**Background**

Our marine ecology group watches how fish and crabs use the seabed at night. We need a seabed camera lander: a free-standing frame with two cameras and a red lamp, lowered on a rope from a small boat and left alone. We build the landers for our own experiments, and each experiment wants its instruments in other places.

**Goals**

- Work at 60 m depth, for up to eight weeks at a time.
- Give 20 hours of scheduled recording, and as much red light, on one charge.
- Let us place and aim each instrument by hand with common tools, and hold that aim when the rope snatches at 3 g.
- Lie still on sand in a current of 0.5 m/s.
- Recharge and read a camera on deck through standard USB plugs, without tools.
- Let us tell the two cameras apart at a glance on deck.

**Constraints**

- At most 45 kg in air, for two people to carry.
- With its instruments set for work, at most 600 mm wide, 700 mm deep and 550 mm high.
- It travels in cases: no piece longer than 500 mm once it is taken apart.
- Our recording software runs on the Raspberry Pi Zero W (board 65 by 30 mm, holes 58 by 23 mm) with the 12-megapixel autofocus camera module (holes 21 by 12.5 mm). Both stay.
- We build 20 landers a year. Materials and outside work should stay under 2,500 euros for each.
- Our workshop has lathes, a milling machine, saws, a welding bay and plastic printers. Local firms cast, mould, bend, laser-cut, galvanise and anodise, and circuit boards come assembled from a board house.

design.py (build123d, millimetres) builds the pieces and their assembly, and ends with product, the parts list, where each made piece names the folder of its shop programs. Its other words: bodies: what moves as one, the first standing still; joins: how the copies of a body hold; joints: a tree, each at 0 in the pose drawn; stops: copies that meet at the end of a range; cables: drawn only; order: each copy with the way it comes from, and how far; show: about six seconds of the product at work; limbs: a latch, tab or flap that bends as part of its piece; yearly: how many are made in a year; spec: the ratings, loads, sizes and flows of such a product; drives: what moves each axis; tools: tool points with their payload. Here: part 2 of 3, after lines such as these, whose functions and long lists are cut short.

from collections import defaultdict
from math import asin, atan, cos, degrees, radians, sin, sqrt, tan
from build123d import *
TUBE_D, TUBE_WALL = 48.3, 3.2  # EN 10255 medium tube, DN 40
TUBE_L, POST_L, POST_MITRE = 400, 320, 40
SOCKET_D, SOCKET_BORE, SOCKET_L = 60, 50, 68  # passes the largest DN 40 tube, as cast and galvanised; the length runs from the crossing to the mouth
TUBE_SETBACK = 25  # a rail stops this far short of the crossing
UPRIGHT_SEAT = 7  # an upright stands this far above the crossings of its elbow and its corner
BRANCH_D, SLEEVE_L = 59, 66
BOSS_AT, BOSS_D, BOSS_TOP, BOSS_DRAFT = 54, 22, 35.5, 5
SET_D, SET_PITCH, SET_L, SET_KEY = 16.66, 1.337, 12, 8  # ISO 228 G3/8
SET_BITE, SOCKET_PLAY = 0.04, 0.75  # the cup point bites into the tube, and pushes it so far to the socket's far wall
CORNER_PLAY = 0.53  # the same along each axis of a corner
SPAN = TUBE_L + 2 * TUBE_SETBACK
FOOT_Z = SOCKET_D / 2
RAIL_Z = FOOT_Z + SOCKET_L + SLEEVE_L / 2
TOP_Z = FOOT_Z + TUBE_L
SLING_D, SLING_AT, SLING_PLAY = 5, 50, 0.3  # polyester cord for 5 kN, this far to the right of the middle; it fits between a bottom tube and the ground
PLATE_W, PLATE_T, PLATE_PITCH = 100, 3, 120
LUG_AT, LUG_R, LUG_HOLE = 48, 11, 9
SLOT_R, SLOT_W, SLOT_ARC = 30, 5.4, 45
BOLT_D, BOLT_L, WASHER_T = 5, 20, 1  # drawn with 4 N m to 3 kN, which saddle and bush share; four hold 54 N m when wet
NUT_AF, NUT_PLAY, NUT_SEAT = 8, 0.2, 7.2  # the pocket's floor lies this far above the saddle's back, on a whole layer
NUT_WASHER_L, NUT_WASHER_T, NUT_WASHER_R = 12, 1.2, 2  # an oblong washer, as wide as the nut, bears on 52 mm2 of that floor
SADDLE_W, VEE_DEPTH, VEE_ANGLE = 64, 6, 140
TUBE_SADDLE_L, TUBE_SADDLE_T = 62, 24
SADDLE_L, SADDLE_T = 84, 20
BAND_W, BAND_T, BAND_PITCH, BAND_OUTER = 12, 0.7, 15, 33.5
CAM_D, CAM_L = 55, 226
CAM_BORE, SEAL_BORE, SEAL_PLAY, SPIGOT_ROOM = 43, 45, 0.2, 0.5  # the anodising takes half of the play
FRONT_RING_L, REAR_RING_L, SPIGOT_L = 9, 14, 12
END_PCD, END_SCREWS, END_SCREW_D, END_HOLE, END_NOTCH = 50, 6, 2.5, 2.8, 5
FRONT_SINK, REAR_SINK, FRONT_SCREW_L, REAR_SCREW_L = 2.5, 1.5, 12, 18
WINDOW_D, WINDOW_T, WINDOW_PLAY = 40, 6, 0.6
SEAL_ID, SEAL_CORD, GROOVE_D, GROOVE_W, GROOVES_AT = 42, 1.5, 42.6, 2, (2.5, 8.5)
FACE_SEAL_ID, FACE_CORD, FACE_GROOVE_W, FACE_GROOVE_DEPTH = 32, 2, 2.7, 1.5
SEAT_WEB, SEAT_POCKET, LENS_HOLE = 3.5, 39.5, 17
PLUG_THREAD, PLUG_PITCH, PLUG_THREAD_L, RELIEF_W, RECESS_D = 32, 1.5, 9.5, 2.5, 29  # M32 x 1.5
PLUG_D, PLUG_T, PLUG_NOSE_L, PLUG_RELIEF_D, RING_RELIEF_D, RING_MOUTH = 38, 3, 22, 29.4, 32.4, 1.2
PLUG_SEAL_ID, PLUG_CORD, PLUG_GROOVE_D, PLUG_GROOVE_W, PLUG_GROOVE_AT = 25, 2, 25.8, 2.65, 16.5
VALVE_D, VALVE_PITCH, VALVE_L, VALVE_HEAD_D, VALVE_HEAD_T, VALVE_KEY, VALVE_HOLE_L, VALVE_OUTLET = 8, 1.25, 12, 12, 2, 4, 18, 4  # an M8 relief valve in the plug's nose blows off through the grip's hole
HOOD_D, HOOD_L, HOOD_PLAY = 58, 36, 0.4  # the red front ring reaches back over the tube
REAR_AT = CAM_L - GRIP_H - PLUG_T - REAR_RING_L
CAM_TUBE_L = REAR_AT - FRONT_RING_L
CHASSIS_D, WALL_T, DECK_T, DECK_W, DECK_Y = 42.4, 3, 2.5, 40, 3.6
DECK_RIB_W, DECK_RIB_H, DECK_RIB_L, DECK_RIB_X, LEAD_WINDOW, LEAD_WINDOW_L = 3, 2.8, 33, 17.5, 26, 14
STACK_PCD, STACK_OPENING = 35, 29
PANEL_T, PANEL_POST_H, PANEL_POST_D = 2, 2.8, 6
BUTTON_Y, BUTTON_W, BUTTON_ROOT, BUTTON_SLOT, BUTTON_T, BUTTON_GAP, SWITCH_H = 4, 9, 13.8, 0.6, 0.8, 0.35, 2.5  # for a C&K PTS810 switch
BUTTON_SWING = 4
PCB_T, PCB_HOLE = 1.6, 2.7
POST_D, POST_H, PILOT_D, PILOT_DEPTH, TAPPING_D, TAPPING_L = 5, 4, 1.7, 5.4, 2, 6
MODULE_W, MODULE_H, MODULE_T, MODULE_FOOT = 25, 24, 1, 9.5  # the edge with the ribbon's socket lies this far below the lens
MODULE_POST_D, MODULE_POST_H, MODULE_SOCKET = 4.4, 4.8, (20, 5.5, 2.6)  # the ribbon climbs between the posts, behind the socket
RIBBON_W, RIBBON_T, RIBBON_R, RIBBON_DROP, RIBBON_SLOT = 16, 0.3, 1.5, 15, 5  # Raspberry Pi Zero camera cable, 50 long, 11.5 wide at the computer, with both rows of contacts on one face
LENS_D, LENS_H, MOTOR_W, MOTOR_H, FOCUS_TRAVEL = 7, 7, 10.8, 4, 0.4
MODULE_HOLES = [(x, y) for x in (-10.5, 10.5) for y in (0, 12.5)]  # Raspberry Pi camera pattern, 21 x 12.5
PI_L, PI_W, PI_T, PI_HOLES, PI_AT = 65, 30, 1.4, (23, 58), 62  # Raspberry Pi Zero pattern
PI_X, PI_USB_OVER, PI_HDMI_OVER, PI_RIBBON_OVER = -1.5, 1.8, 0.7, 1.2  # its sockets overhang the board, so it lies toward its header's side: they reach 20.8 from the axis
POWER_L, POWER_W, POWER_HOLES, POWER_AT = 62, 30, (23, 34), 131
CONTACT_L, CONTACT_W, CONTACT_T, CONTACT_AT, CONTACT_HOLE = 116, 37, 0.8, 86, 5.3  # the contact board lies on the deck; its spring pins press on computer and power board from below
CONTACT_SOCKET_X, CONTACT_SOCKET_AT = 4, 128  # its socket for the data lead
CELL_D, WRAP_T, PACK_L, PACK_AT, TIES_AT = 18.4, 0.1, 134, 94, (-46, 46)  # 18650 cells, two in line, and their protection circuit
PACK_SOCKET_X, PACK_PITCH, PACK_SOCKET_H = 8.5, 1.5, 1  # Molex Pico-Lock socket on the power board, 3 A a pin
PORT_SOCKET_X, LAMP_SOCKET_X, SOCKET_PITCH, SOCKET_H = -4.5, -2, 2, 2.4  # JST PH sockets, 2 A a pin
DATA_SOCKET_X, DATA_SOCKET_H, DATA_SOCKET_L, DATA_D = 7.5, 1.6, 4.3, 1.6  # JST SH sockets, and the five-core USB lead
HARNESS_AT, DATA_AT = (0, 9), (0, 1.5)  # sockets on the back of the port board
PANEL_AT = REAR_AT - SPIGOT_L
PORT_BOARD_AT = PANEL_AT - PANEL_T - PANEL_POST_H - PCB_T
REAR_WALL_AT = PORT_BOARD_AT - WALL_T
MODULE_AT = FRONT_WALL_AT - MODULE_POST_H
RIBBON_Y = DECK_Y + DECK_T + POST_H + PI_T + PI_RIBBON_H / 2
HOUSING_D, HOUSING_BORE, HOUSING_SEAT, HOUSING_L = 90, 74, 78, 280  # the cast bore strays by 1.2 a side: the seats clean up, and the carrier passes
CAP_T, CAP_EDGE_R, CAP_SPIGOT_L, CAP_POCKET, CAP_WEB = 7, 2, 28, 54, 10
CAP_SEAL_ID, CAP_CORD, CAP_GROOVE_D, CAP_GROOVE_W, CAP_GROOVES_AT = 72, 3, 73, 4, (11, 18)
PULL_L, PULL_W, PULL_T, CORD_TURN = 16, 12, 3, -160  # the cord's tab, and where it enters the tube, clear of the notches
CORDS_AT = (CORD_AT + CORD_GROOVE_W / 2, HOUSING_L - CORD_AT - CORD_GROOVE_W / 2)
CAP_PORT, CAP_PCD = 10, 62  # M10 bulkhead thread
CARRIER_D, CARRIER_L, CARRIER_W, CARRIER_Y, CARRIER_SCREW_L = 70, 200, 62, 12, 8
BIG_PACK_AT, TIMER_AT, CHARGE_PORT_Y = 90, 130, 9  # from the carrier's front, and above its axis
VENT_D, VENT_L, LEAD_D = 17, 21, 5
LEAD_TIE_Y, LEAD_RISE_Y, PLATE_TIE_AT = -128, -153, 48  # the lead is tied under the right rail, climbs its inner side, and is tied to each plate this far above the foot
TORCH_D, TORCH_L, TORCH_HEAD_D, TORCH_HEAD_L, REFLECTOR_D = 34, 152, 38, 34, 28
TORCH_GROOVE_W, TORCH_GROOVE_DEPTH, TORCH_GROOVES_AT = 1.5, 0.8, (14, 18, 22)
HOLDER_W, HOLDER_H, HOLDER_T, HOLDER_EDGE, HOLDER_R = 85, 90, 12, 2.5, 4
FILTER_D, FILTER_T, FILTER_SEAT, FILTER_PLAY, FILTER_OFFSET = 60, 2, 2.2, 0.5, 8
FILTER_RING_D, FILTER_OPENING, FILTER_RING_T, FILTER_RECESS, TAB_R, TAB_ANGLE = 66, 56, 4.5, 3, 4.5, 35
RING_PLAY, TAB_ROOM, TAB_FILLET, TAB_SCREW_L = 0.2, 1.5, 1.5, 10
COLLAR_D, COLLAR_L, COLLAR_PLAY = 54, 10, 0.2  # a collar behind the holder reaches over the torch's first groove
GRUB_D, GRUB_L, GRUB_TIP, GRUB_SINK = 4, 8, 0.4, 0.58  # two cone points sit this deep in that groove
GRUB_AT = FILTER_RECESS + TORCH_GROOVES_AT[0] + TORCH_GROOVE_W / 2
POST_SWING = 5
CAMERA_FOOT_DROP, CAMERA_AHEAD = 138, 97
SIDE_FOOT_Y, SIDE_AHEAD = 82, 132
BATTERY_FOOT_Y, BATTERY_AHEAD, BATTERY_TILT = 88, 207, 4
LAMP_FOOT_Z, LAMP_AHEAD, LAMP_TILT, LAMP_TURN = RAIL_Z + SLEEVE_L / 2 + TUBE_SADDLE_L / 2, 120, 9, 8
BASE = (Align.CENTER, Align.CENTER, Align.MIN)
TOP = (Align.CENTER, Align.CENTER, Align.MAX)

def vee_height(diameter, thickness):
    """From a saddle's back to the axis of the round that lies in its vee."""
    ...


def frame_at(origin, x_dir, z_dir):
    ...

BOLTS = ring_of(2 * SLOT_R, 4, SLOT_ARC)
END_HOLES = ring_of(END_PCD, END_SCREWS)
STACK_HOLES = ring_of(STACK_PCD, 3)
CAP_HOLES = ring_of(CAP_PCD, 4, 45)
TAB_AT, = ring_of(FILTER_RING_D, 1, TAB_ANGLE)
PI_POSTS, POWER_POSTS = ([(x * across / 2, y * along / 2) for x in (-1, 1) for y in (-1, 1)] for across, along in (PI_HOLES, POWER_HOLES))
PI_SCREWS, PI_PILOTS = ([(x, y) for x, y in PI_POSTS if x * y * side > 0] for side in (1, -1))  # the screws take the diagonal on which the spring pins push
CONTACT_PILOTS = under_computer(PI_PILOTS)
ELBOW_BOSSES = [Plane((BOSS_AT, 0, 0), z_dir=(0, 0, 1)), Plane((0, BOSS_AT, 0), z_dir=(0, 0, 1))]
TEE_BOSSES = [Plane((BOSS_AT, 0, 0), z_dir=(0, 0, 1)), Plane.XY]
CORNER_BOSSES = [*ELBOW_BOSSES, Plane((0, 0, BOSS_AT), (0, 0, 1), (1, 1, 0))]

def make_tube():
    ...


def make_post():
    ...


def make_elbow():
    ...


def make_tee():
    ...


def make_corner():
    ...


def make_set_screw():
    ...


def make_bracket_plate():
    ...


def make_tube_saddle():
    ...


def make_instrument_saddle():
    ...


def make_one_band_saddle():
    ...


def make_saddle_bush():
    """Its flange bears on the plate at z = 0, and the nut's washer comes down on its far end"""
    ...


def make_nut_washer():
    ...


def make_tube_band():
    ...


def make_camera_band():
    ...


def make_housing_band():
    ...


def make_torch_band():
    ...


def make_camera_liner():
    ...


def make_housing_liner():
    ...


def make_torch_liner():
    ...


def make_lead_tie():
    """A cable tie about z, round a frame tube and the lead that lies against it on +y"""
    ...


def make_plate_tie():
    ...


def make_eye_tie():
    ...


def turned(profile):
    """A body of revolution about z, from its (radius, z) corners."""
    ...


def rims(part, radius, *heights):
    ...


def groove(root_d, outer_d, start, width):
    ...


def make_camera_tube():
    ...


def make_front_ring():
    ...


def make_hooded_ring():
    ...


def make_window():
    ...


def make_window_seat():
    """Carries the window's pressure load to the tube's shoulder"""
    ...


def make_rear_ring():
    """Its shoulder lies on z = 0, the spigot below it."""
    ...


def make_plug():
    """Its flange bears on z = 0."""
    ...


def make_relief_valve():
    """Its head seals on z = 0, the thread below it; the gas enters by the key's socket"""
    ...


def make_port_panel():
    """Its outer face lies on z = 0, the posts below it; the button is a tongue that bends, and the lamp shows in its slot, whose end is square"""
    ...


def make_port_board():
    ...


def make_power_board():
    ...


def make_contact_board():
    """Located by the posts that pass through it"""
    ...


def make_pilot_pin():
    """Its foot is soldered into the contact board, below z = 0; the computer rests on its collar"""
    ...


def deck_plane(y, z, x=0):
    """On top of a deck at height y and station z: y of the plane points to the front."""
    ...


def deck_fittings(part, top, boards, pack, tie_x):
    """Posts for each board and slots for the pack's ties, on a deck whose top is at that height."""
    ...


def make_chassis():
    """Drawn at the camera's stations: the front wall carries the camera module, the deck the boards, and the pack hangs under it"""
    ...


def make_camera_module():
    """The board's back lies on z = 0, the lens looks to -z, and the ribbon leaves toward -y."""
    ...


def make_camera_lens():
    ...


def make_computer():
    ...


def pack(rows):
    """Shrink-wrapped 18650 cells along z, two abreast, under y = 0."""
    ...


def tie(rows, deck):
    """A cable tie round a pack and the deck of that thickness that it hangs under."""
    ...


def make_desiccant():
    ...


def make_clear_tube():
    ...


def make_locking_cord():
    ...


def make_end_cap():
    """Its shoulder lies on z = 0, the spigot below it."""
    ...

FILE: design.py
def make_carrier():
    """Two walls and a deck, its front on z = 0; the front wall carries the port board, the rear one is screwed to the rear cap"""
    top = CARRIER_Y + DECK_T
    with BuildPart() as carrier:
        for z, opening_y, opening, hole in ((0, CHARGE_PORT_Y, STACK_OPENING, END_NOTCH), (CARRIER_L - WALL_T, 0, CAP_POCKET, END_HOLE)):
            with BuildSketch(Plane.XY.offset(z)):
                Circle(CARRIER_D / 2)
                with Locations((0, opening_y)):
                    Circle(opening / 2, mode=Mode.SUBTRACT)
                with Locations(*CAP_HOLES):
                    Circle(hole / 2, mode=Mode.SUBTRACT)  # the driver passes the front wall
            extrude(amount=WALL_T)
        with Locations(*((x, CHARGE_PORT_Y + y, -POST_H) for x, y in STACK_HOLES)):
            Cylinder(POST_D / 2, POST_H, align=BASE)
            Cylinder(PILOT_D / 2, PILOT_DEPTH, align=BASE, mode=Mode.SUBTRACT)
        with BuildSketch():
            with Locations((0, CARRIER_Y + DECK_T / 2)):
                Rectangle(CARRIER_W, DECK_T)
            with Locations(*((side * (CARRIER_W - WALL_T) / 2, top) for side in (-1, 1))):
                Rectangle(WALL_T, 14, align=(Align.CENTER, Align.MAX))
        extrude(amount=CARRIER_L)
        with Locations(deck_plane(top, CARRIER_L - 22)):
            Box(LEAD_WINDOW, 30, DECK_T, align=TOP, mode=Mode.SUBTRACT)
        with Locations(deck_plane(top, WALL_T + LEAD_WINDOW_L / 2)):  # the data lead comes up here
            Box(LEAD_WINDOW / 2, LEAD_WINDOW_L, DECK_T, align=TOP, mode=Mode.SUBTRACT)
    return deck_fittings(carrier.part, top, [(0, TIMER_AT, POWER_POSTS)], BIG_PACK_AT, CELL_D + WRAP_T)


def bulkhead(bore):
    """An M10 bulkhead with its own face seal, the thread below z = 0."""
    with BuildPart() as part:
        Cylinder(VENT_D / 2, VENT_L * 0.55, align=BASE)
        Cylinder(VENT_D / 2 - 1.5, VENT_L, align=BASE)
        Cylinder(CAP_PORT / 2, CAP_WEB + 2, align=TOP)
        chamfer(rims(part, VENT_D / 2 - 1.5, VENT_L) + rims(part, VENT_D / 2, VENT_L * 0.55), 0.8)
        with Locations(*((0, side * VENT_D / 2, 2) for side in (-1, 1))):
            Box(VENT_D, 2, VENT_L, align=BASE, mode=Mode.SUBTRACT)  # spanner flats
        if bore:
            Hole(bore / 2)
    return part.part


# ---------------------------------------------------------------- lamp
def make_torch():
    """Its bezel lies on z = 0."""
    with BuildPart() as torch:
        add(turned([(0, 0), (TORCH_HEAD_D / 2, 0), (TORCH_HEAD_D / 2, TORCH_HEAD_L - 6), (TORCH_D / 2, TORCH_HEAD_L), (TORCH_D / 2, TORCH_L), (0, TORCH_L)]))
        fillet(rims(torch, TORCH_D / 2, TORCH_L), 3)
        for z in (TORCH_L - 14, TORCH_L - 8):
            add(groove(TORCH_D - 1.2, TORCH_D + 1, z, 1), mode=Mode.SUBTRACT)
        for z in TORCH_GROOVES_AT:
            add(groove(TORCH_HEAD_D - 2 * TORCH_GROOVE_DEPTH, TORCH_HEAD_D + 1, z, TORCH_GROOVE_W), mode=Mode.SUBTRACT)
        Cylinder(REFLECTOR_D / 2, REFLECTOR_D * 0.7, align=BASE, mode=Mode.SUBTRACT)
    return torch.part


def make_torch_reflector():
    depth = REFLECTOR_D * 0.7
    with BuildPart() as reflector:
        with BuildSketch(Plane.XZ):
            with BuildLine():
                Polyline((REFLECTOR_D / 2 - 0.5, 2), (REFLECTOR_D / 2, 2), (REFLECTOR_D / 2, depth), (0, depth), (0, depth - 2), (3.5, depth - 2))
                RadiusArc((3.5, depth - 2), (REFLECTOR_D / 2 - 0.5, 2), REFLECTOR_D)
            make_face()
        revolve(axis=Axis.Z)
        with Locations((0, 0, depth - 2)):
            Sphere(2)  # the LED's dome
    return reflector.part


def make_torch_glass():
    with BuildPart() as glass:
        Cylinder(REFLECTOR_D / 2, 2, align=BASE)
    return glass.part


def make_filter_holder():
    """Its front lies on z = 0; the torch enters from the rear, off centre."""
    with BuildPart() as holder:
        with BuildSketch():
            RectangleRounded(HOLDER_W, HOLDER_H, HOLDER_R)
        extrude(amount=HOLDER_T)
        chamfer(holder.edges().group_by(Axis.Z)[0], HOLDER_EDGE)
        Cylinder((FILTER_RING_D + RING_PLAY) / 2, FILTER_RECESS, align=BASE, mode=Mode.SUBTRACT)
        with Locations(TAB_AT):
            Cylinder(TAB_R + TAB_ROOM, FILTER_RECESS, align=BASE, mode=Mode.SUBTRACT)
            Hole(END_SCREW_D / 2)
        with Locations((-FILTER_OFFSET, 0, HOLDER_T + COLLAR_L)):
            Cylinder(COLLAR_D / 2, COLLAR_L, align=TOP)
            Hole((TORCH_HEAD_D + COLLAR_PLAY) / 2)
        with Locations((-FILTER_OFFSET, 0, GRUB_AT)):
            Cylinder(GRUB_D / 2, HOLDER_H, rotation=(90, 0, 0), mode=Mode.SUBTRACT)
    return holder.part


def make_red_filter():
    with BuildPart() as disc:
        Cylinder(FILTER_D / 2, FILTER_T, align=BASE)
    return disc.part


def make_filter_ring():
    """Its front lies on z = 0; a screw through its tab keeps it in the holder's recess, over the filter."""
    with BuildPart() as ring:
        Cylinder(FILTER_RING_D / 2, FILTER_RING_T, align=BASE)
        with Locations(TAB_AT):
            Cylinder(TAB_R, FILTER_RING_T, align=BASE, rotation=(0, 0, 180 + TAB_ANGLE))
        fillet(ring.edges(Select.NEW).filter_by(Axis.Z), TAB_FILLET)
        Hole(FILTER_OPENING / 2)
        with Locations(TAB_AT):
            Hole(END_HOLE / 2)
        with Locations((0, 0, FILTER_RING_T)):
            Cylinder((FILTER_D + FILTER_PLAY) / 2, FILTER_SEAT, align=TOP, mode=Mode.SUBTRACT)
    return ring.part


# ---------------------------------------------------------------- standard parts
def cap_screw(d, length, head_d, key):
    """ISO 4762"""
    with BuildPart() as screw:
        Cylinder(head_d / 2, d, align=BASE)
        chamfer(screw.edges().group_by(Axis.Z)[-1], d / 12)
        Cylinder(d / 2, length, align=TOP)
        chamfer(screw.edges().group_by(Axis.Z)[0], d * 0.12)
        with BuildSketch(Plane.XY.offset(d)):
            RegularPolygon(key / 2, 6, major_radius=False)
        extrude(amount=-d * 0.55, mode=Mode.SUBTRACT)
    return screw.part


def make_hexagon_bolt():
    """ISO 4017 M5"""
    with BuildPart() as bolt:
        with BuildSketch():
            RegularPolygon(NUT_AF / 2, 6, major_radius=False)
        extrude(amount=3.5)
        add(turned([(0, 0), (4, 0), (4.87, 0.5), (4.87, 3), (4, 3.5), (0, 3.5)]), mode=Mode.INTERSECT)
        Cylinder(BOLT_D / 2, BOLT_L, align=TOP)
        chamfer(bolt.edges().group_by(Axis.Z)[0], BOLT_D * 0.12)
    return bolt.part


def make_grub_screw():
    """ISO 4027"""
    with BuildPart() as screw:
        Cylinder(GRUB_D / 2, GRUB_L, align=TOP)
        chamfer(screw.edges().group_by(Axis.Z)[0], (GRUB_D - GRUB_TIP) / 2)
        with BuildSketch():
            RegularPolygon(1, 6, major_radius=False)
        extrude(amount=-2.3, mode=Mode.SUBTRACT)
    return screw.part


def make_board_screw():
    with BuildPart() as screw:
        add(turned([(0, -TAPPING_L), (0.2, -TAPPING_L), (TAPPING_D / 2, 1.6 - TAPPING_L), (TAPPING_D / 2, 0), (1.9, 0), (1.9, 0.95), (1.3, 1.65), (0, 1.65)]))
        with Locations((0, 0, 1.65)):
            Box(2, 0.5, 1, align=TOP, mode=Mode.SUBTRACT)
            Box(0.5, 2, 1, align=TOP, mode=Mode.SUBTRACT)
    return screw.part


def make_lock_nut():
    """ISO 7040 M5"""
    with BuildPart() as nut:
        with BuildSketch():
            RegularPolygon(NUT_AF / 2, 6, major_radius=False)
        extrude(amount=4.7)
        Cylinder(3.75, 6.2, align=BASE)
        chamfer(nut.edges().group_by(Axis.Z)[-1], 0.5)
        Hole(BOLT_D / 2)
    return nut.part


def make_washer():
    """ISO 7089 M5"""
    with BuildPart() as washer:
        Cylinder(5, WASHER_T, align=BASE)
        Hole(2.65)
    return washer.part


def o_ring(bore, cord, gland=None):
    """A radial seal lies stretched in the middle of its gland, given by its two diameters."""
    with BuildPart() as ring:
        Torus(sum(gland) / 4 if gland else (bore + cord) / 2, cord / 2)
    return ring.part


# ---------------------------------------------------------------- where each copy goes
places, bodies = defaultdict(list), defaultdict(list)
joins, joints, stops, drives, limbs, cables = [], [], [], [], [], []
X, Y, Z = Vector(1, 0, 0), Vector(0, 1, 0), Vector(0, 0, 1)


def put(piece, body, place):
    """Lists one copy, and gives its name."""
    places[piece].append(place)
    bodies[body].append(f"{piece}-{len(places[piece])}")
    return bodies[body][-1]


def point(place, *at):
    return [round(v, 3) for v in (place * Pos(*at)).position]


def way(place, *direction):
    return [round(v, 6) for v in (place * Pos(*direction)).position - place.position]


def step(copies, direction=None, travel=0, **more):
    copies = [copies] if isinstance(copies, str) else list(copies)
    return {"put": copies, **({"from": list(direction), "travel": travel} if direction else {}), **more}


def group(name, steps, *way_in, **more):
    return [{"group": name, "steps": steps}, step("@" + name, *way_in, **more)]


class Fitting:
    """A fitting with its set screws; screws[k] and drive[k] belong to its k-th boss."""

    def __init__(self, piece, body, at, x_dir, z_dir, before=Location()):
        shift = Vector(1, 1, 1) * CORNER_PLAY if piece == "Corner" else Z * SOCKET_PLAY
        self.place = before * frame_at(at, x_dir, z_dir) * Pos(shift)
        self.name = put(piece, body, self.place)
        seats = [self.place * plane.offset(TUBE_D / 2 + SET_L - SET_BITE - shift.dot(plane.z_dir)).location for plane in {"Elbow": ELBOW_BOSSES, "Tee": TEE_BOSSES, "Corner": CORNER_BOSSES}[piece]]
        self.screws = [put("Set screw", body, seat) for seat in seats]
        self.drive = [step(screw, way(seat, 0, 0, 1), SET_L + 2) for screw, seat in zip(self.screws, seats)]


def tube_at(body, middle, direction):
    return put("Tube", body, Plane(Vector(middle) - direction * TUBE_L / 2, z_dir=direction).location)


HALF, SIDES = SPAN / 2, (-1, 1)
CORNERS = [(x, y) for y in SIDES for x in SIDES]
RAILS = {-1: "left rail", 1: "right rail"}
ENTRY = SOCKET_L + 5

sills = {y: tube_at("frame", (0, y * HALF, FOOT_Z), X) for y in SIDES}
uprights = {(x, y): tube_at("frame", (x * HALF, y * HALF, FOOT_Z + UPRIGHT_SEAT + TUBE_L / 2), Z) for x, y in CORNERS}
cross_rails = {y: tube_at("frame", (0, y * HALF, TOP_Z), X) for y in SIDES}
top_rails = {x: tube_at("frame", (x * HALF, 0, TOP_Z), Y) for x in SIDES}
side_rails = {x: tube_at(RAILS[x], (x * HALF, 0, RAIL_Z), Y) for x in SIDES}
crossbar = tube_at("crossbar", (0, 0, TOP_Z), Y)
elbows = {(x, y): Fitting("Elbow", "frame", (x * HALF, y * HALF, FOOT_Z), X if x < 0 else Z, -Y) for x, y in CORNERS}
corners = {(x, y): Fitting("Corner", "frame", (x * HALF, y * HALF, TOP_Z), X * -x if x * y < 0 else Y * -y, -Z) for x, y in CORNERS}
rail_tees = {(x, y): Fitting("Tee", RAILS[x], (x * HALF, y * HALF, RAIL_Z), Y * -y, X * y) for x, y in CORNERS}
bar_tees = {y: Fitting("Tee", "crossbar", (0, y * HALF, TOP_Z), Y * -y, -Z) for y in SIDES}
hanging = Pos(0, 0, TOP_Z) * Rot(0, -POST_SWING, 0)
post_tee = Fitting("Tee", "post", (0, 0, 0), -Z, -X, hanging)
post = put("Post", "post", hanging * frame_at((0, 0, -TUBE_SETBACK), -Y, -Z))

order = [step(sills[-1]), step(sills[1], Z, ENTRY)]
for (x, y), elbow in elbows.items():
    order += [step(elbow.name, X * x, ENTRY), step(uprights[x, y], Z, ENTRY), *elbow.drive]
for x in SIDES:
    steps = [step(side_rails[x])]
    for y in SIDES:
        steps += [step(rail_tees[x, y].name, Y * y, ENTRY), rail_tees[x, y].drive[0]]
    order += [*group(RAILS[x], steps, Z, TUBE_L), *(rail_tees[x, y].drive[1] for y in SIDES)]
top_steps = [step(crossbar), step(post_tee.name, Y, TUBE_L), post_tee.drive[1]]
for y in SIDES:
    top_steps += [step(bar_tees[y].name, Y * y, ENTRY), bar_tees[y].drive[0], step(cross_rails[y], X, TUBE_L), bar_tees[y].drive[1]]
for x in SIDES:
    top_steps += group(f"top {RAILS[x]}", [step(top_rails[x]), *(step(corners[x, y].name, Y * y, ENTRY) for y in SIDES)], X * x, ENTRY)
    top_steps += [drive for y in SIDES for drive in corners[x, y].drive[:2]]
top_steps += [step(post, way(hanging, 0, 0, -1), ENTRY), post_tee.drive[0]]
order += group("top", top_steps, Z, TUBE_L)
order += [step(corner.screws[2], path=[[-x * ENTRY, -y * ENTRY, 0], [0, 0, 2 * ENTRY]]) for (x, y), corner in corners.items()]


class Bracket:
    """A slotted plate with a saddle bolted to each end: the foot is banded to a tube, the head carries an instrument.
    steepest: the tilt at which a piece of the instrument meets the plate before the slots end, and that piece.
    covered: the end whose bolts lie under a tube; they have hexagon heads, for a spanner from the side"""

    def __init__(self, name, on, tube, at, normal, along, foot_turn, head_turn, tilt, way_out, saddle_piece, before=Location(), steepest=None, covered=None):
        self.name, self.on, self.tube, self.way_out = name, on, tube, way_out
        self.foot, self.arm, self.head = f"{name} foot", f"{name} plate", name
        self.axis = before * frame_at(at, along.cross(normal), normal)
        self.base = self.axis * Pos(0, 0, vee_height(TUBE_D, TUBE_SADDLE_T))
        self.foot_place = self.base * Rot(0, 0, foot_turn) * Rot(180, 0, 0)
        self.head_place = self.base * Pos(0, PLATE_PITCH, PLATE_T) * Rot(0, 0, head_turn - tilt)
        self.plate = put("Bracket plate", self.arm, self.base)
        self.steps = [step(self.plate)]
        self.foot_saddle, self.foot_bolts = self.bolt_on("Tube saddle", self.foot, self.foot_place, covered == "foot")
        self.head_saddle, self.head_bolts = self.bolt_on(saddle_piece, self.head, self.head_place, covered == "head")
        self.bands = [put("Tube band", self.foot, self.foot_place * Pos(side * BAND_PITCH / 2, 0, 0)) for side in SIDES]
        joins.extend([band, self.foot_saddle, "clamp"] for band in self.bands)
        joints.append({"name": f"{name} swing", "type": "hinge", "on": self.foot, "moves": self.arm, "at": point(self.base, 0, 0, 0), "axis": way(self.base, 0, 0, -1),
                       "range": [0, SLOT_ARC], "holds_by": [self.plate, self.foot_saddle]})
        tilt_ends = [(0, self.head_bolts[0]), steepest or (SLOT_ARC, self.head_bolts[0])]
        joints.append({"name": f"{name} tilt", "type": "hinge", "on": self.arm, "moves": self.head, "at": point(self.head_place, 0, 0, 0), "axis": way(self.base, 0, 0, -1),
                       "range": [end - tilt for end, _ in tilt_ends], "holds_by": [self.plate, self.head_saddle]})
        stops.extend({"joint": f"{name} swing", "at": end, "between": [self.foot_bolts[0], self.plate]} for end in (0, SLOT_ARC))
        stops.extend({"joint": f"{name} tilt", "at": end - tilt, "between": [copy, self.plate]} for end, copy in tilt_ends)

    def bolt_on(self, piece, body, place, covered):
        block, out, back = put(piece, body, place), way(place, 0, 0, 1), way(place, 0, 0, -1)
        bushes = [put("Saddle bush", body, place * Pos(x, y)) for x, y in BOLTS]
        nut_washers = [put("Nut washer", body, place * Pos(x, y, NUT_SEAT)) for x, y in BOLTS]
        nuts = [put("Lock nut", body, place * Pos(x, y, NUT_SEAT + NUT_WASHER_T) * Rot(0, 0, 90)) for x, y in BOLTS]
        washers = [put("Washer", body, place * Pos(x, y, -PLATE_T - WASHER_T)) for x, y in BOLTS]
        bolts = [put("Hexagon bolt" if covered else "Bracket bolt", body, place * Pos(x, y, -PLATE_T - WASHER_T) * Rot(180, 0, 0)) for x, y in BOLTS]
        self.steps += [*group(f"{body} saddle", [step(block), step(bushes, back, 10), step(nut_washers, out, 20), step(nuts, out, 20)], out, 10),
                       step(washers, back, 5), step(bolts, back, BOLT_L + 2)]
        return block, bolts

    def seat(self, diameter, ahead):
        """An instrument's own frame: its front face so far ahead of the pivot, z to the rear, y up."""
        return self.head_place * frame_at((ahead, 0, vee_height(diameter, SADDLE_T)), Z, -X)

    def strap(self, steps, housing, diameter, band_piece, liner_piece, tunnels, turn):
        """Bands an instrument into the head, and then the bracket to its tube."""
        self.steps += group(f"{self.name} unit", steps, way(self.head_place, 0, 0, 1), 30)
        for x in tunnels:
            strip = put(liner_piece, self.head, self.head_place * Pos(x, 0, vee_height(diameter, SADDLE_T)))
            clamp = put(band_piece, self.head, self.head_place * Pos(x, 0, 0) * Rot(0, 0, turn))
            joins.extend([[clamp, self.head_saddle, "clamp"], [strip, housing, "clamp"]])
            self.steps += [step([clamp, strip], in_place="threaded")]
        order.extend([*group(f"{self.name} bracket", self.steps, path=[way(self.base, 0, 0, 2 * VEE_DEPTH), *self.way_out]), *(step(band, in_place="threaded") for band in self.bands)])


def lead(body, place, d, finish, *spots):
    """A cable through spots (x, y, z, direction) in an instrument's own frame."""
    cables.append({"d": d, "finish": finish, "through": [[body, point(place, *spot[:3]), way(place, *spot[3])] for spot in spots]})


def pack_leads(body, place, deck_y, pack_at, board_at):
    """Plus, thermistor and minus, from a pack's rear end through the deck to the power board."""
    mouth, height = board_at + POWER_L / 2, deck_y + DECK_T + POST_H + PCB_T + PACK_SOCKET_H
    for k, colour in enumerate(("black", "white", "red")):
        x = PACK_SOCKET_X + (1 - k) * PACK_PITCH
        lead(body, place, 1.3, f"{colour} plastic", (x, deck_y - 6, pack_at + PACK_L / 2, Z), (x, deck_y + 2, mouth + 6.5, Y), (x, height, mouth, -Z))


def camera_leads(body, place, chassis_top):
    socket, out = chassis_top + POST_H + PCB_T + SOCKET_H, MODULE_AT + MODULE_SOCKET[2] / 2
    # The ribbon leaves the module downward with its contacts to the front, turns back up behind it, and so enters the computer with its contacts down
    lead(body, place, RIBBON_T, "#c8862a plastic", (0, -MODULE_FOOT, out, -Y), (0, -RIBBON_DROP, out, -Y), (0, -RIBBON_DROP - RIBBON_R, out + RIBBON_R, Z), (0, -RIBBON_DROP, out + 2 * RIBBON_R, Y),
         (PI_X, RIBBON_Y - RIBBON_R, out + 2 * RIBBON_R, Y), (PI_X, RIBBON_Y, out + 3 * RIBBON_R, Z), (PI_X, RIBBON_Y, PI_AT - PI_L / 2 - PI_RIBBON_OVER, Z))
    pack_leads(body, place, DECK_Y, PACK_AT, POWER_AT)
    for k, colour in enumerate(("black", "black", "green", "yellow", "red", "red")):
        across = (k - 2.5) * SOCKET_PITCH
        lead(body, place, 1, f"{colour} plastic", (PORT_SOCKET_X + across, socket, POWER_AT + POWER_L / 2, Z), (HARNESS_AT[0] + across, HARNESS_AT[1], PORT_BOARD_AT - 2, Z))
    under = chassis_top + CONTACT_T + DATA_SOCKET_H
    lead(body, place, DATA_D, "grey plastic", (*DATA_AT, PORT_BOARD_AT - DATA_SOCKET_L, -Z), (CONTACT_SOCKET_X - 1, under, POWER_AT + POWER_L / 2 + 1, -Z),
         (CONTACT_SOCKET_X, under + 0.4, PACK_AT + TIES_AT[1], -Z), (CONTACT_SOCKET_X, under, CONTACT_SOCKET_AT + DATA_SOCKET_L / 2, -Z))


def screwed_board(piece, body, place, thickness, posts):
    board = put(piece, body, place)
    screws = [put("Board screw", body, place * Pos(x, y, thickness)) for x, y in posts]
    return board, [step(board, way(place, 0, 0, 1), 25), step(screws, way(place, 0, 0, 1), 10)]


def tied_pack(pack_piece, tie_piece, body, place, *holders):
    cells = put(pack_piece, body, place)
    straps = [put(tie_piece, body, place * Pos(0, 0, z)) for z in TIES_AT]
    joins.extend([strap, other, "tie"] for strap in straps for other in (cells, *holders))
    return cells, [step(cells, way(place, 0, -1, 0), 50), *(step(strap, in_place="tied") for strap in straps)]

def camera(bracket, ahead, tube_piece, ring_piece, band_piece, liner_piece, tunnels, plug_turn):
    body, at = bracket.head, bracket.seat(CAM_D, ahead)
    front, rear = way(at, 0, 0, -1), way(at, 0, 0, 1)

    def station(piece, z, turn=Location(), on=body):
        return put(piece, on, at * Pos(0, 0, z) * turn)

    def screws(piece, holes, z, turn=Location()):
        return [put(piece, body, at * Pos(x, y, z) * turn) for x, y in holes]

    flip = Rot(180, 0, 0)
    tube = station(tube_piece, FRONT_RING_L)
    seat = station("Window seat", FRONT_RING_L)
    seat_seals = [station("Housing seal", FRONT_RING_L + z + GROOVE_W / 2) for z in GROOVES_AT]
    face_seal = station("Window seal", FRONT_RING_L + FACE_GROOVE_DEPTH / 2)
    steps = [step(tube), *group(f"{body} seat", [step(seat), step(seat_seals, in_place="opened"), step(face_seal, front, 5)], front, 15),
             step(station("Window", FRONT_RING_L - WINDOW_T), front, 10), step(station(ring_piece, 0), front, HOOD_L),
             step(screws("Front screw", END_HOLES, FRONT_SINK, flip), front, FRONT_SCREW_L + 3)]

    rear_ring = station("Rear ring", REAR_AT)
    rear_seals = [station("Housing seal", REAR_AT - z - GROOVE_W / 2) for z in GROOVES_AT]
    panel, port_board, chassis = station("Port panel", PANEL_AT), station("Port board", PORT_BOARD_AT), station("Chassis", 0)
    inside = [step(rear_ring), step(rear_seals, in_place="opened"), step(panel, front, 10), step(port_board, front, 15), step(chassis, front, 15),
              step(screws("Rear screw", STACK_HOLES, REAR_WALL_AT, flip), front, REAR_SCREW_L + 2)]
    reach = (BUTTON_W + BUTTON_SLOT) / 2
    limbs.append({"name": f"{body} button", "of": panel, "box": [[-reach, BUTTON_Y - reach, -PANEL_T - PANEL_POST_H], [reach, BUTTON_ROOT - 0.1, 0.1]],
                  "at": point(at, 0, BUTTON_ROOT, PANEL_AT - BUTTON_T / 2), "axis": way(at, 1, 0, 0), "range": [0, BUTTON_SWING]})
    on_deck, up = at * deck_plane(DECK_Y + DECK_T, CONTACT_AT).location, way(at, 0, 1, 0)
    contacts = put("Contact board", body, on_deck)
    pilots = [put("Pilot pin", body, on_deck * Pos(x, y, CONTACT_T)) for x, y in CONTACT_PILOTS]
    joins.extend([pin, contacts, "solder"] for pin in pilots)
    cells, tying = tied_pack("Camera pack", "Camera tie", body, at * Pos(0, DECK_Y, PACK_AT), chassis, contacts)
    sachet = put("Desiccant", body, at * Pos(0, DECK_Y - CELL_D - 2 * WRAP_T, PACK_AT))
    joins.append([sachet, cells, "glue"])
    inside += [*group(f"{body} contacts", [step(contacts), step(pilots, up, 5)], up, 20), *tying, step(sachet, way(at, 0, -1, 0), 10)]
    for piece, x, z, thickness, posts in (("Computer", PI_X, PI_AT, PI_T, PI_SCREWS), ("Power board", 0, POWER_AT, PCB_T, POWER_POSTS)):
        inside += screwed_board(piece, body, at * deck_plane(DECK_Y + DECK_T + POST_H, z, x).location, thickness, posts)[1]
    module = [station("Camera module", MODULE_AT), station("Camera lens", MODULE_AT, on=f"{body} lens")]
    joints.append({"name": f"{body} focus", "type": "slide", "on": body, "moves": f"{body} lens", "at": point(at, 0, 0, FRONT_RING_L + SEAT_WEB), "axis": front, "range": [0, FOCUS_TRAVEL]})
    drives.append({"joint": f"{body} focus", "by": module, "rated": 0.03, "peak": 0.05, "speed": 10, "brake": False})  # the module's own voice coil
    inside += [step(module, front, 10), step(screws("Board screw", MODULE_HOLES, MODULE_AT - MODULE_T, flip), front, 10)]
    steps += [*group(f"{body} electronics", inside, rear, CAM_TUBE_L), step(screws("Rear screw", END_HOLES, REAR_AT + REAR_RING_L - REAR_SINK), rear, REAR_SCREW_L + 3)]

    plug_at = REAR_AT + REAR_RING_L
    plug = station("Plug", plug_at, Rot(0, 0, plug_turn), f"{body} plug")
    plug_seal = station("Plug seal", plug_at - PLUG_GROOVE_AT - PLUG_GROOVE_W / 2, on=f"{body} plug")
    valve = station("Relief valve", plug_at - PLUG_NOSE_L, flip, f"{body} plug")
    steps += group(f"{body} plug", [step(plug), step(valve, front, VALVE_L + 2), step(plug_seal, in_place="opened")], rear, PLUG_NOSE_L + VALVE_HEAD_T + 2)
    joints.append({"name": f"{body} plug", "type": "screw", "on": body, "moves": f"{body} plug", "at": point(at, 0, 0, plug_at), "axis": rear, "pitch": PLUG_PITCH,
                   "range": [0, 360 * PLUG_THREAD_L / PLUG_PITCH], "comes_out": True})
    stops.append({"joint": f"{body} plug", "at": 0, "between": [plug, rear_ring]})
    camera_leads(body, at, DECK_Y + DECK_T)
    bracket.strap(steps, tube, CAM_D, band_piece, liner_piece, tunnels, 180)
    return at


front_mount = Bracket("front camera", "post", post, (0, 0, -CAMERA_FOOT_DROP), -X, -Y, 0, 90, 0, [[0, -TUBE_L, 0]], "Instrument saddle", hanging, covered="foot")
side_mount = Bracket("side camera", RAILS[-1], side_rails[-1], (-HALF, SIDE_FOOT_Y, RAIL_Z), X, Z, 0, 0, 0, [[0, -ENTRY, 0], [0, 0, TUBE_L]], "One-band saddle")
battery_mount = Bracket("battery", RAILS[1], side_rails[1], (HALF, BATTERY_FOOT_Y, RAIL_Z), -X, Z, 0, 0, BATTERY_TILT, [[0, -ENTRY / 2, 0], [0, 0, TUBE_L]], "Instrument saddle")
lamp_mount = Bracket("lamp", "frame", uprights[1, -1], (0, 0, LAMP_FOOT_Z), -X, Z, -90, 0, LAMP_TILT, [[-ENTRY / 2, 0, 0], [0, -HALF, 0]], "One-band saddle",
                     Pos(HALF, -HALF) * Rot(0, 0, -LAMP_TURN), (42.3, "Filter holder-1"), covered="head")
camera(side_mount, SIDE_AHEAD, "Black camera tube", "Hooded ring", "Black camera band", "Black camera liner", [0], 60)
front_camera = camera(front_mount, CAMERA_AHEAD, "Camera tube", "Front ring", "Camera band", "Camera liner", [BAND_OUTER, -BAND_OUTER], 0)


def battery_housing(bracket):
    body, at = bracket.head, bracket.seat(HOUSING_D, BATTERY_AHEAD - CAP_T)
    turned_tube = at * Rot(0, 0, CORD_TURN)
    tube = put("Clear tube", body, turned_tube)
    steps = [step(tube)]
    for end, place, fitted in (("rear", at * Pos(0, 0, HOUSING_L), "Penetrator"), ("front", at * Rot(0, 180, 0), "Vent plug")):
        out, inward = way(place, 0, 0, 1), way(place, 0, 0, -1)
        cap = put("End cap", body, place)
        seals = [put("Cap seal", body, place * Pos(0, 0, -z - CAP_GROOVE_W / 2)) for z in CAP_GROOVES_AT]
        joins.extend([seal, other, "press"] for seal in seals for other in (cap, tube))
        parts = [step(cap), step(seals, in_place="opened"), step(put(fitted, body, place * Pos(0, 0, CAP_T)), out, CAP_WEB + 5)]
        if end == "rear":
            inner = place * Pos(0, 0, -CAP_SPIGOT_L - CARRIER_L)
            carrier = put("Carrier", body, inner)
            parts += [step(carrier, inward, 10), step([put("Carrier screw", body, inner * Pos(x, y, CARRIER_L - WALL_T) * Rot(180, 0, 0)) for x, y in CAP_HOLES], inward, CARRIER_SCREW_L + 2),
                      *tied_pack("Lamp pack", "Lamp pack tie", body, inner * Pos(0, CARRIER_Y, BIG_PACK_AT), carrier)[1],
                      *screwed_board("Power board", body, inner * deck_plane(CARRIER_Y + DECK_T + POST_H, TIMER_AT).location, PCB_T, POWER_POSTS)[1],
                      *screwed_board("Port board", body, inner * Pos(0, CHARGE_PORT_Y, -POST_H) * Rot(0, 180, 0), PCB_T, STACK_HOLES)[1]]
        steps += group(f"{end} cap", parts, out, HOUSING_L if end == "rear" else CAP_SPIGOT_L + 2)
    # To open: back off the vent, pull the cord by its tab, lever the cap 5 out at its two notches, which frees the outer seal, and draw it by its flange with about 70 N.
    steps += [step(put("Locking cord", body, turned_tube * Pos(0, 0, z)), in_place="threaded") for z in CORDS_AT]
    pack_leads(body, inner, CARRIER_Y, BIG_PACK_AT, TIMER_AT)
    socket = CARRIER_Y + DECK_T + POST_H + PCB_T + SOCKET_H
    beside, mouth = POWER_W / 2 + 7, TIMER_AT + POWER_L / 2
    lead(body, inner, 3, "grey plastic", (0, CHARGE_PORT_Y + HARNESS_AT[1], 2, Z), (beside, socket - 3, 40, Z), (beside, socket, mouth + 8, Z), ((beside + PORT_SOCKET_X) / 2, socket + 2, mouth + 21, -X),
         (PORT_SOCKET_X, socket, mouth + 8, -Z), (PORT_SOCKET_X, socket, mouth, -Z))
    data_y, above = CHARGE_PORT_Y + DATA_AT[1], socket - SOCKET_H + DATA_SOCKET_H
    lead(body, inner, DATA_D, "black plastic", (0, data_y, DATA_SOCKET_L - POST_H, Z), (-3, CARRIER_Y + DECK_T + 1.5, WALL_T + LEAD_WINDOW_L - 2, Z + Y * 0.4), (-3, above - 2, 45, Z),
         (DATA_SOCKET_X, above, TIMER_AT - POWER_L / 2, Z))
    for k, colour in enumerate(("red", "black")):
        x = LAMP_SOCKET_X + (k - 0.5) * SOCKET_PITCH
        lead(body, inner, 1.3, f"{colour} plastic", (x, socket, TIMER_AT - POWER_L / 2, -Z), (x - 9, socket, TIMER_AT - POWER_L / 2 - 10 - 2 * k, -X), (-20 - 2 * k, socket, TIMER_AT - POWER_L / 2, Z),
             (-20 - 2 * k, socket, TIMER_AT + POWER_L / 2 - 5, Z), (-6 - 2 * k, CARRIER_Y, CARRIER_L - 18, Z - Y), (0.7 - 1.4 * k, 0, CARRIER_L + 8, Z))
    bracket.strap(steps, tube, HOUSING_D, "Housing band", "Housing liner", [-BAND_OUTER, BAND_OUTER], 0)
    return inner


def lamp(bracket):
    body, at = bracket.head, bracket.seat(TORCH_D, LAMP_AHEAD)
    front, bezel, centre = way(at, 0, 0, -1), at * Pos(0, 0, FILTER_RECESS), at * Pos(FILTER_OFFSET, 0, 0)
    torch = [put(piece, body, bezel) for piece in ("Torch", "Torch reflector", "Torch glass")]
    holder = put("Filter holder", body, centre)
    grubs = {side: put("Holder screw", body, at * Pos(0, side * (TORCH_HEAD_D / 2 - GRUB_SINK + GRUB_L), GRUB_AT) * Rot(-90 * side, 0, 0)) for side in SIDES}
    disc = put("Red filter", body, centre * Pos(0, 0, FILTER_RECESS - FILTER_T))
    ring = put("Filter ring", body, centre * Pos(0, 0, FILTER_RECESS - FILTER_RING_T))
    screw = put("Ring screw", body, centre * Pos(*TAB_AT, FILTER_RECESS - FILTER_RING_T) * Rot(180, 0, 0))
    steps = [step(torch), step(holder, front, HOLDER_T + COLLAR_L), *(step(grub, way(at, 0, side, 0), GRUB_L + 3) for side, grub in grubs.items()),
             step(disc, front, 5), step(ring, front, 6), step(screw, front, TAB_SCREW_L + 3)]
    bracket.strap(steps, torch[0], TORCH_D, "Torch band", "Torch liner", [0], 0)
    return bezel


carrier_place, torch_place = battery_housing(battery_mount), lamp(lamp_mount)


def lead_tie(piece, body, holder, place, spot, heading):
    """Ties the lamp's lead to a copy, and gives that point of the lead, which runs there along the tie's z, or against it."""
    strap = put(piece, body, place)
    joins.append([strap, holder, "tie"])
    order.append(step(strap, in_place="tied"))
    return [body, point(place, *spot, 0), way(place, 0, 0, heading)]


def lead_at(body, place, at, heading):
    return [body, point(place, *at), way(place, *heading)]


# The lamp's lead stays inside the frame: down the back of the battery's plate to its eye, along under the right rail, up the rail's inner side and the back of the lamp's plate, its ends
gland_at, on_strip, off_rail = CARRIER_L + CAP_SPIGOT_L + CAP_T + VENT_L, (LEAD_D / 2, LEAD_D / 2), (TUBE_D + LEAD_D) / 2
rear_edge, lower_eye, right_rail = frame_at((-PLATE_W / 2, PLATE_TIE_AT, 0), X, Y), frame_at((0, -LUG_AT - LUG_R, 0), Y, -X), Pos(HALF, 0, RAIL_Z)
cables.append({"d": LEAD_D, "finish": "#4a4038 rubber", "through": [
    lead_at("battery", carrier_place, (0, 0, CARRIER_L + 8), Z), lead_at("battery", carrier_place, (0, 0, gland_at), Z), lead_at("battery", carrier_place, (-25, -9, gland_at + 27), (-1, -0.4, 0)),
    lead_at("battery plate", battery_mount.base, (-88, 104, 0), (1, -0.7, -0.3)),
    lead_tie("Plate tie", battery_mount.arm, battery_mount.plate, battery_mount.base * rear_edge, on_strip, -1),
    lead_at("battery plate", battery_mount.base, (-47, -18, -4), -Y),
    lead_tie("Eye tie", battery_mount.arm, battery_mount.plate, battery_mount.base * lower_eye, on_strip, -1),
    lead_at(RAILS[1], right_rail, (-15, -11, -36), (0.15, -1, 0.17)),
    lead_tie("Lead tie", RAILS[1], side_rails[1], right_rail * frame_at((0, LEAD_TIE_Y, 0), -X, -Y), (0, off_rail), 1),
    lead_at(RAILS[1], right_rail * Rot(0, 25, 0), (0, LEAD_RISE_Y + 5, -off_rail - 0.5), (-1, -0.6, 0)), lead_at(RAILS[1], right_rail, (-off_rail - 2, LEAD_RISE_Y, 0), Z),
    lead_tie("Plate tie", lamp_mount.arm, lamp_mount.plate, lamp_mount.base * rear_edge, on_strip, 1),
    lead_at("lamp plate", lamp_mount.base, (-62, 82, 2), (-0.6, 1, 0.7)),
    lead_at("lamp", torch_place, (-9, -24, TORCH_L + 28), (0.45, 1, 0)), lead_at("lamp", torch_place, (0, 0, TORCH_L), -Z)]})


# A sling goes over each top tube and under the bottom tube below it, and carries the lander if a corner's screw lets go; it slides along both tubes by hand
SLING_TURNS = [*((TOP_Z, turn) for turn in (1, 45, 90)), *((FOOT_Z, turn) for turn in (90, 135, 180, 225, 270)), *((TOP_Z, turn) for turn in (270, 315, 359))]
for side in SIDES:
    cables.append({"d": SLING_D, "finish": "#27606c plastic", "through": [
        lead_at("frame", Pos(SLING_AT, side * HALF, height) * Rot(-turn, 0, 0), (0, 0, (TUBE_D + SLING_D) / 2 + SLING_PLAY), Y) for height, turn in SLING_TURNS]})


def setting(name, kind, on, moves, at, axis, span, holds_by, ends, **more):
    """An axis that is set by hand and clamped; ends: (suffix to the joint's name, value, the two copies that meet there)."""
    joints.append({"name": name, "type": kind, "on": on, "moves": moves, "at": list(at), "axis": list(axis), "range": span, "holds_by": holds_by, **more})
    stops.extend({"joint": name + part, "at": value, "between": list(pair)} for part, value, *pair in ends)


POST_TRAVEL = HALF - SOCKET_L - SLEEVE_L / 2
BAR_TRAVEL = POST_TRAVEL - CORNER_PLAY
RAIL_TRAVEL = TOP_Z - SOCKET_L - SLEEVE_L / 2 - RAIL_Z - CORNER_PLAY
FOOT_TRAVEL = HALF - SOCKET_L - TUBE_SADDLE_L / 2
LAMP_TRAVEL = RAIL_TRAVEL - TUBE_SADDLE_L
setting("crossbar", "slide", "frame", "crossbar", (0, -HALF, TOP_Z), X, [-BAR_TRAVEL, BAR_TRAVEL], [bar_tees[-1].screws[1], cross_rails[-1]],
        [("", x * BAR_TRAVEL, bar_tees[-1].name, corners[x, -1].name) for x in SIDES], after={"side camera clamp.slide": 35, "side camera clamp.turn": 90, "battery clamp.turn": 90, "post.slide": 40})
setting("post", "turn-slide", "crossbar", "post", (0, 0, TOP_Z), Y, {"slide": [-POST_TRAVEL, POST_TRAVEL], "turn": [-8, 28]}, [post_tee.screws[1], crossbar],
        [(".slide", y * POST_TRAVEL, post_tee.name, bar_tees[y].name) for y in SIDES])
setting(RAILS[-1], "slide", "frame", RAILS[-1], (-HALF, -HALF, RAIL_Z), Z, [0, RAIL_TRAVEL], [rail_tees[-1, -1].screws[1], uprights[-1, -1]],
        [("", 0, rail_tees[-1, -1].name, elbows[-1, -1].name), ("", RAIL_TRAVEL, rail_tees[-1, -1].name, corners[-1, -1].name)], after={"side camera clamp.slide": 25})
setting(RAILS[1], "slide", "frame", RAILS[1], (HALF, -HALF, RAIL_Z), Z, [0, LAMP_TRAVEL], [rail_tees[1, -1].screws[1], uprights[1, -1]],
        [("", 0, rail_tees[1, -1].name, elbows[1, -1].name), ("", LAMP_TRAVEL, rail_tees[1, -1].name, lamp_mount.foot_saddle)], after={"lamp clamp.turn": 90 + LAMP_TURN, "lamp clamp.slide": LAMP_TRAVEL})


def band_setting(mount, axis, low, high, turn, **more):
    """A bracket slides along its tube and turns about it; low, high: (mm, the two copies that meet there)."""
    setting(f"{mount.name} clamp", "turn-slide", mount.on, mount.foot, point(mount.axis, 0, 0, 0), axis, {"slide": [low[0], high[0]], "turn": turn}, [mount.bands[0], mount.tube],
            [(".slide", *end) for end in (low, high) if end[1:]], **more)


band_setting(front_mount, way(hanging, 0, 0, 1), (-232,), (CAMERA_FOOT_DROP - SOCKET_L - TUBE_SADDLE_L / 2, front_mount.foot_saddle, post_tee.name), [-19, 40],
             comes_out=True, after={"post.slide": 20})
band_setting(side_mount, -Y, (SIDE_FOOT_Y - FOOT_TRAVEL, side_mount.foot_saddle, rail_tees[-1, 1].name), (SIDE_FOOT_Y + FOOT_TRAVEL, side_mount.foot_saddle, rail_tees[-1, -1].name), [-90, 148],
             after={"side camera clamp.slide": 35, "crossbar": 25})
band_setting(battery_mount, Y, (-182.7, "End cap-2", "Filter holder-1"), (FOOT_TRAVEL - BATTERY_FOOT_Y, battery_mount.foot_saddle, rail_tees[1, 1].name), [-16, 148])
band_setting(lamp_mount, Z, (0, lamp_mount.foot_saddle, rail_tees[1, -1].name), (LAMP_TRAVEL, lamp_mount.foot_saddle, corners[1, -1].name), [-26.5, 224], after={"lamp clamp.turn": 90 + LAMP_TURN})


if __name__ == "__main__":
    def copies(piece, shape):
        return [place * shape for place in places[piece]]

    assembly = Compound(children=[
        *copies("Tube", make_tube()),  # Tube
        *copies("Post", make_post()),  # Post
        *copies("Elbow", make_elbow()),  # Elbow
        *copies("Corner", make_corner()),  # Corner
        *copies("Tee", make_tee()),  # Tee
        *copies("Set screw", make_set_screw()),  # Set screw
        *copies("Bracket plate", make_bracket_plate()),  # Bracket plate
        *copies("Tube saddle", make_tube_saddle()),  # Tube saddle
        *copies("Instrument saddle", make_instrument_saddle()),  # Instrument saddle
        *copies("One-band saddle", make_one_band_saddle()),  # One-band saddle
        *copies("Saddle bush", make_saddle_bush()),  # Saddle bush
        *copies("Nut washer", make_nut_washer()),  # Nut washer
        *copies("Bracket bolt", cap_screw(BOLT_D, BOLT_L, 8.5, 4)),  # Bracket bolt
        *copies("Hexagon bolt", make_hexagon_bolt()),  # Hexagon bolt
        *copies("Washer", make_washer()),  # Washer
        *copies("Lock nut", make_lock_nut()),  # Lock nut
        *copies("Tube band", make_tube_band()),  # Tube band
        *copies("Camera band", make_camera_band()),  # Camera band
        *copies("Black camera band", make_camera_band()),  # Black camera band
        *copies("Housing band", make_housing_band()),  # Housing band
        *copies("Torch band", make_torch_band()),  # Torch band
        *copies("Camera liner", make_camera_liner()),  # Camera liner
        *copies("Black camera liner", make_camera_liner()),  # Black camera liner
        *copies("Housing liner", make_housing_liner()),  # Housing liner
        *copies("Torch liner", make_torch_liner()),  # Torch liner
        *copies("Camera tube", make_camera_tube()),  # Camera tube
        *copies("Black camera tube", make_camera_tube()),  # Black camera tube
        *copies("Front ring", make_front_ring()),  # Front ring
        *copies("Hooded ring", make_hooded_ring()),  # Hooded ring
        *copies("Window", make_window()),  # Window
        *copies("Window seat", make_window_seat()),  # Window seat
        *copies("Rear ring", make_rear_ring()),  # Rear ring
        *copies("Plug", make_plug()),  # Plug
        *copies("Relief valve", make_relief_valve()),  # Relief valve
        *copies("Window seal", o_ring(FACE_SEAL_ID, FACE_CORD)),  # Window seal
        *copies("Housing seal", o_ring(SEAL_ID, SEAL_CORD, (GROOVE_D, SEAL_BORE))),  # Housing seal
        *copies("Plug seal", o_ring(PLUG_SEAL_ID, PLUG_CORD, (PLUG_GROOVE_D, RECESS_D))),  # Plug seal
        *copies("Front screw", cap_screw(END_SCREW_D, FRONT_SCREW_L, 4.5, 2)),  # Front screw
        *copies("Rear screw", cap_screw(END_SCREW_D, REAR_SCREW_L, 4.5, 2)),  # Rear screw
        *copies("Chassis", make_chassis()),  # Chassis
        *copies("Port panel", make_port_panel()),  # Port panel
        *copies("Port board", make_port_board()),  # Port board
        *copies("Power board", make_power_board()),  # Power board
        *copies("Contact board", make_contact_board()),  # Contact board
        *copies("Pilot pin", make_pilot_pin()),  # Pilot pin
        *copies("Computer", make_computer()),  # Computer
        *copies("Camera module", make_camera_module()),  # Camera module
        *copies("Camera lens", make_camera_lens()),  # Camera lens
        *copies("Board screw", make_board_screw()),  # Board screw
        *copies("Camera pack", pack(1)),  # Camera pack
        *copies("Camera tie", tie(1, DECK_T + CONTACT_T)),  # Camera tie
        *copies("Desiccant", make_desiccant()),  # Desiccant
        *copies("Clear tube", make_clear_tube()),  # Clear tube
        *copies("End cap", make_end_cap()),  # End cap
        *copies("Cap seal", o_ring(CAP_SEAL_ID, CAP_CORD, (CAP_GROOVE_D, HOUSING_SEAT))),  # Cap seal
        *copies("Locking cord", make_locking_cord()),  # Locking cord
        *copies("Vent plug", bulkhead(0)),  # Vent plug
        *copies("Penetrator", bulkhead(LEAD_D)),  # Penetrator
        *copies("Carrier", make_carrier()),  # Carrier
        *copies("Carrier screw", cap_screw(END_SCREW_D, CARRIER_SCREW_L, 4.5, 2)),  # Carrier screw
        *copies("Lamp pack", pack(2)),  # Lamp pack
        *copies("Lamp pack tie", tie(2, DECK_T)),  # Lamp pack tie
        *copies("Torch", make_torch()),  # Torch
        *copies("Torch reflector", make_torch_reflector()),  # Torch reflector
        *copies("Torch glass", make_torch_glass()),  # Torch glass
        *copies("Filter holder", make_filter_holder()),  # Filter holder
        *copies("Holder screw", make_grub_screw()),  # Holder screw
        *copies("Red filter", make_red_filter()),  # Red filter
        *copies("Filter ring", make_filter_ring()),  # Filter ring
        *copies("Ring screw", cap_screw(END_SCREW_D, TAB_SCREW_L, 4.5, 2)),  # Ring screw
        *copies("Lead tie", make_lead_tie()),  # Lead tie
        *copies("Plate tie", make_plate_tie()),  # Plate tie
        *copies("Eye tie", make_eye_tie()),  # Eye tie
    ])


def made(folder, material, finish, **more):
    return {"folder": folder, "material": material, "finish": finish, **more}


def bought(name, finish, material, grams, **more):
    return {"bought": name, "finish": finish, "material": material, "grams": grams, **more}


def lined_clip(name, size, finish, grams):
    sold_as = f"rubber-lined worm-drive hose clip 12 mm, W5, {size}"
    return {f"{name} band": bought(sold_as, finish, STAINLESS, grams, flexible=True), f"{name} liner": bought(sold_as, "black rubber", "rubber EPDM", 2)}


def thread(male, d, pitch, start, end):
    return {"male": male, "d": d, "pitch": pitch, "from": list(start), "to": list(end)}


def tube_clamp(kind, grams, bosses):
    tapped = [thread(False, SET_D, SET_PITCH, plane.offset(BOSS_TOP).origin, plane.offset(SOCKET_BORE / 2).origin) for plane in bosses]
    return bought(f"handrail tube clamp for {TUBE_D} tube, {kind}, galvanised", "zinc steel", "ductile iron", grams, threads=tapped)


ALUMINIUM, STAINLESS, TORCH_NAME = "aluminium 6061-T6", "stainless steel 316", "dive torch 1000 lux, 5 V 4 W, with tail lead"
MODULE_NAME = "Raspberry Pi Camera Module 3, 12 MP, with voice-coil focus actuator, 3.3 V 0.8 W"
BULKHEAD_THREAD = [thread(True, CAP_PORT, 1.5, (0, 0, 0), (0, 0, -CAP_WEB - 2))]
PLACED = {"post.slide": -110, "front camera clamp.slide": 25, "lamp clamp.slide": 18, "side camera clamp.slide": -20, "battery clamp.slide": 30}
RAISED = {"crossbar": -50, "left rail": 100, "right rail": 18, "side camera tilt": 25, "battery tilt": -BATTERY_TILT}
AIMED = {"post.turn": -8, "front camera clamp.turn": 15, "front camera swing": 15, "front camera tilt": 20, "side camera clamp.turn": -8, "side camera swing": 15,
         "battery clamp.turn": 8, "battery swing": 12, "lamp clamp.turn": -10, "lamp swing": 10, "lamp tilt": 25}

product = {
    "name": "Seabed camera lander",
    "yearly": 20,
    "pieces": {
        "Tube": made("tube", "mild steel S235", "zinc steel"),
        "Post": made("post", "mild steel S235", "zinc steel"),
        "Elbow": tube_clamp("90 degree elbow, type 125", 810, ELBOW_BOSSES),
        "Corner": tube_clamp("three-way corner, type 128", 1060, CORNER_BOSSES),
        "Tee": tube_clamp("short tee, type 101", 580, TEE_BOSSES),
        "Set screw": bought("cup point socket set screw G3/8 x 12, A4, with thread-locker", "stainless steel", STAINLESS, 17, threads=[thread(True, SET_D, SET_PITCH, (0, 0, 0), (0, 0, -SET_L))]),
        "Bracket plate": made("bracket_plate", STAINLESS, "#8f8478 metal"),
        "Tube saddle": made("tube_saddle", "PETG", "#3a3836 plastic"),
        "Instrument saddle": made("instrument_saddle", "PETG", "black plastic"),
        "One-band saddle": made("one_band_saddle", "PETG", "black plastic"),
        "Saddle bush": made("saddle_bush", STAINLESS, "stainless steel"),
        "Nut washer": made("nut_washer", STAINLESS, "stainless steel"),
        "Hexagon bolt": {"bought": f"ISO4017 M{BOLT_D}x{BOLT_L}", "finish": "stainless steel", "material": STAINLESS},
        "Bracket bolt": {"bought": f"ISO4762 M{BOLT_D}x{BOLT_L}", "finish": "stainless steel", "material": STAINLESS},
        "Washer": {"bought": f"ISO7089 M{BOLT_D}", "finish": "stainless steel", "material": STAINLESS},
        "Lock nut": {"bought": f"ISO7040 M{BOLT_D}", "finish": "stainless steel", "material": STAINLESS},
        "Tube band": bought("worm-drive hose clip 12 mm, 50-70, W5", "stainless steel", STAINLESS, 27, flexible=True),
        **lined_clip("Camera", "60-80", "stainless steel", 28),
        **lined_clip("Black camera", "60-80, black", "black paint", 28),
        **lined_clip("Housing", "90-110", "stainless steel", 35),
        **lined_clip("Torch", "40-60", "stainless steel", 24),
        "Camera tube": made("camera_tube", ALUMINIUM, "#73777c anodised"),
        "Black camera tube": made("camera_tube", ALUMINIUM, "black anodised"),
        "Front ring": made("front_ring", ALUMINIUM, "#73777c anodised"),
        "Hooded ring": made("hooded_ring", ALUMINIUM, "#a3201c anodised"),
        "Window": made("window", "acrylic", "clear"),
        "Window seat": made("window_seat", ALUMINIUM, "black anodised"),
        "Rear ring": made("rear_ring", ALUMINIUM, "black anodised", threads=[thread(False, PLUG_THREAD, PLUG_PITCH, (0, 0, REAR_RING_L), (0, 0, REAR_RING_L - PLUG_THREAD_L))]),
        "Plug": made("plug", "acetal (POM)", "black plastic", threads=[thread(True, PLUG_THREAD, PLUG_PITCH, (0, 0, -RELIEF_W), (0, 0, -PLUG_THREAD_L))]),
        "Relief valve": bought("pressure relief valve cartridge M8, opens at 1 bar, tight to 20 bar from outside, with its O-ring", "stainless steel", STAINLESS, 5,
                               threads=[thread(True, VALVE_D, VALVE_PITCH, (0, 0, 0), (0, 0, -VALVE_L))]),
        "Window seal": {"bought": f"ORING {FACE_SEAL_ID}x{FACE_CORD}", "material": "rubber NBR"},
        "Housing seal": {"bought": f"ORING {SEAL_ID}x{SEAL_CORD}", "material": "rubber NBR"},
        "Plug seal": {"bought": f"ORING {PLUG_SEAL_ID}x{PLUG_CORD}", "material": "rubber NBR"},
        # The end screws go in with an insulating PTFE jointing paste, which fills thread and clearance hole against the sea, and is renewed at each service
        "Front screw": {"bought": f"ISO4762 M{END_SCREW_D}x{FRONT_SCREW_L}", "finish": "stainless steel", "material": STAINLESS},
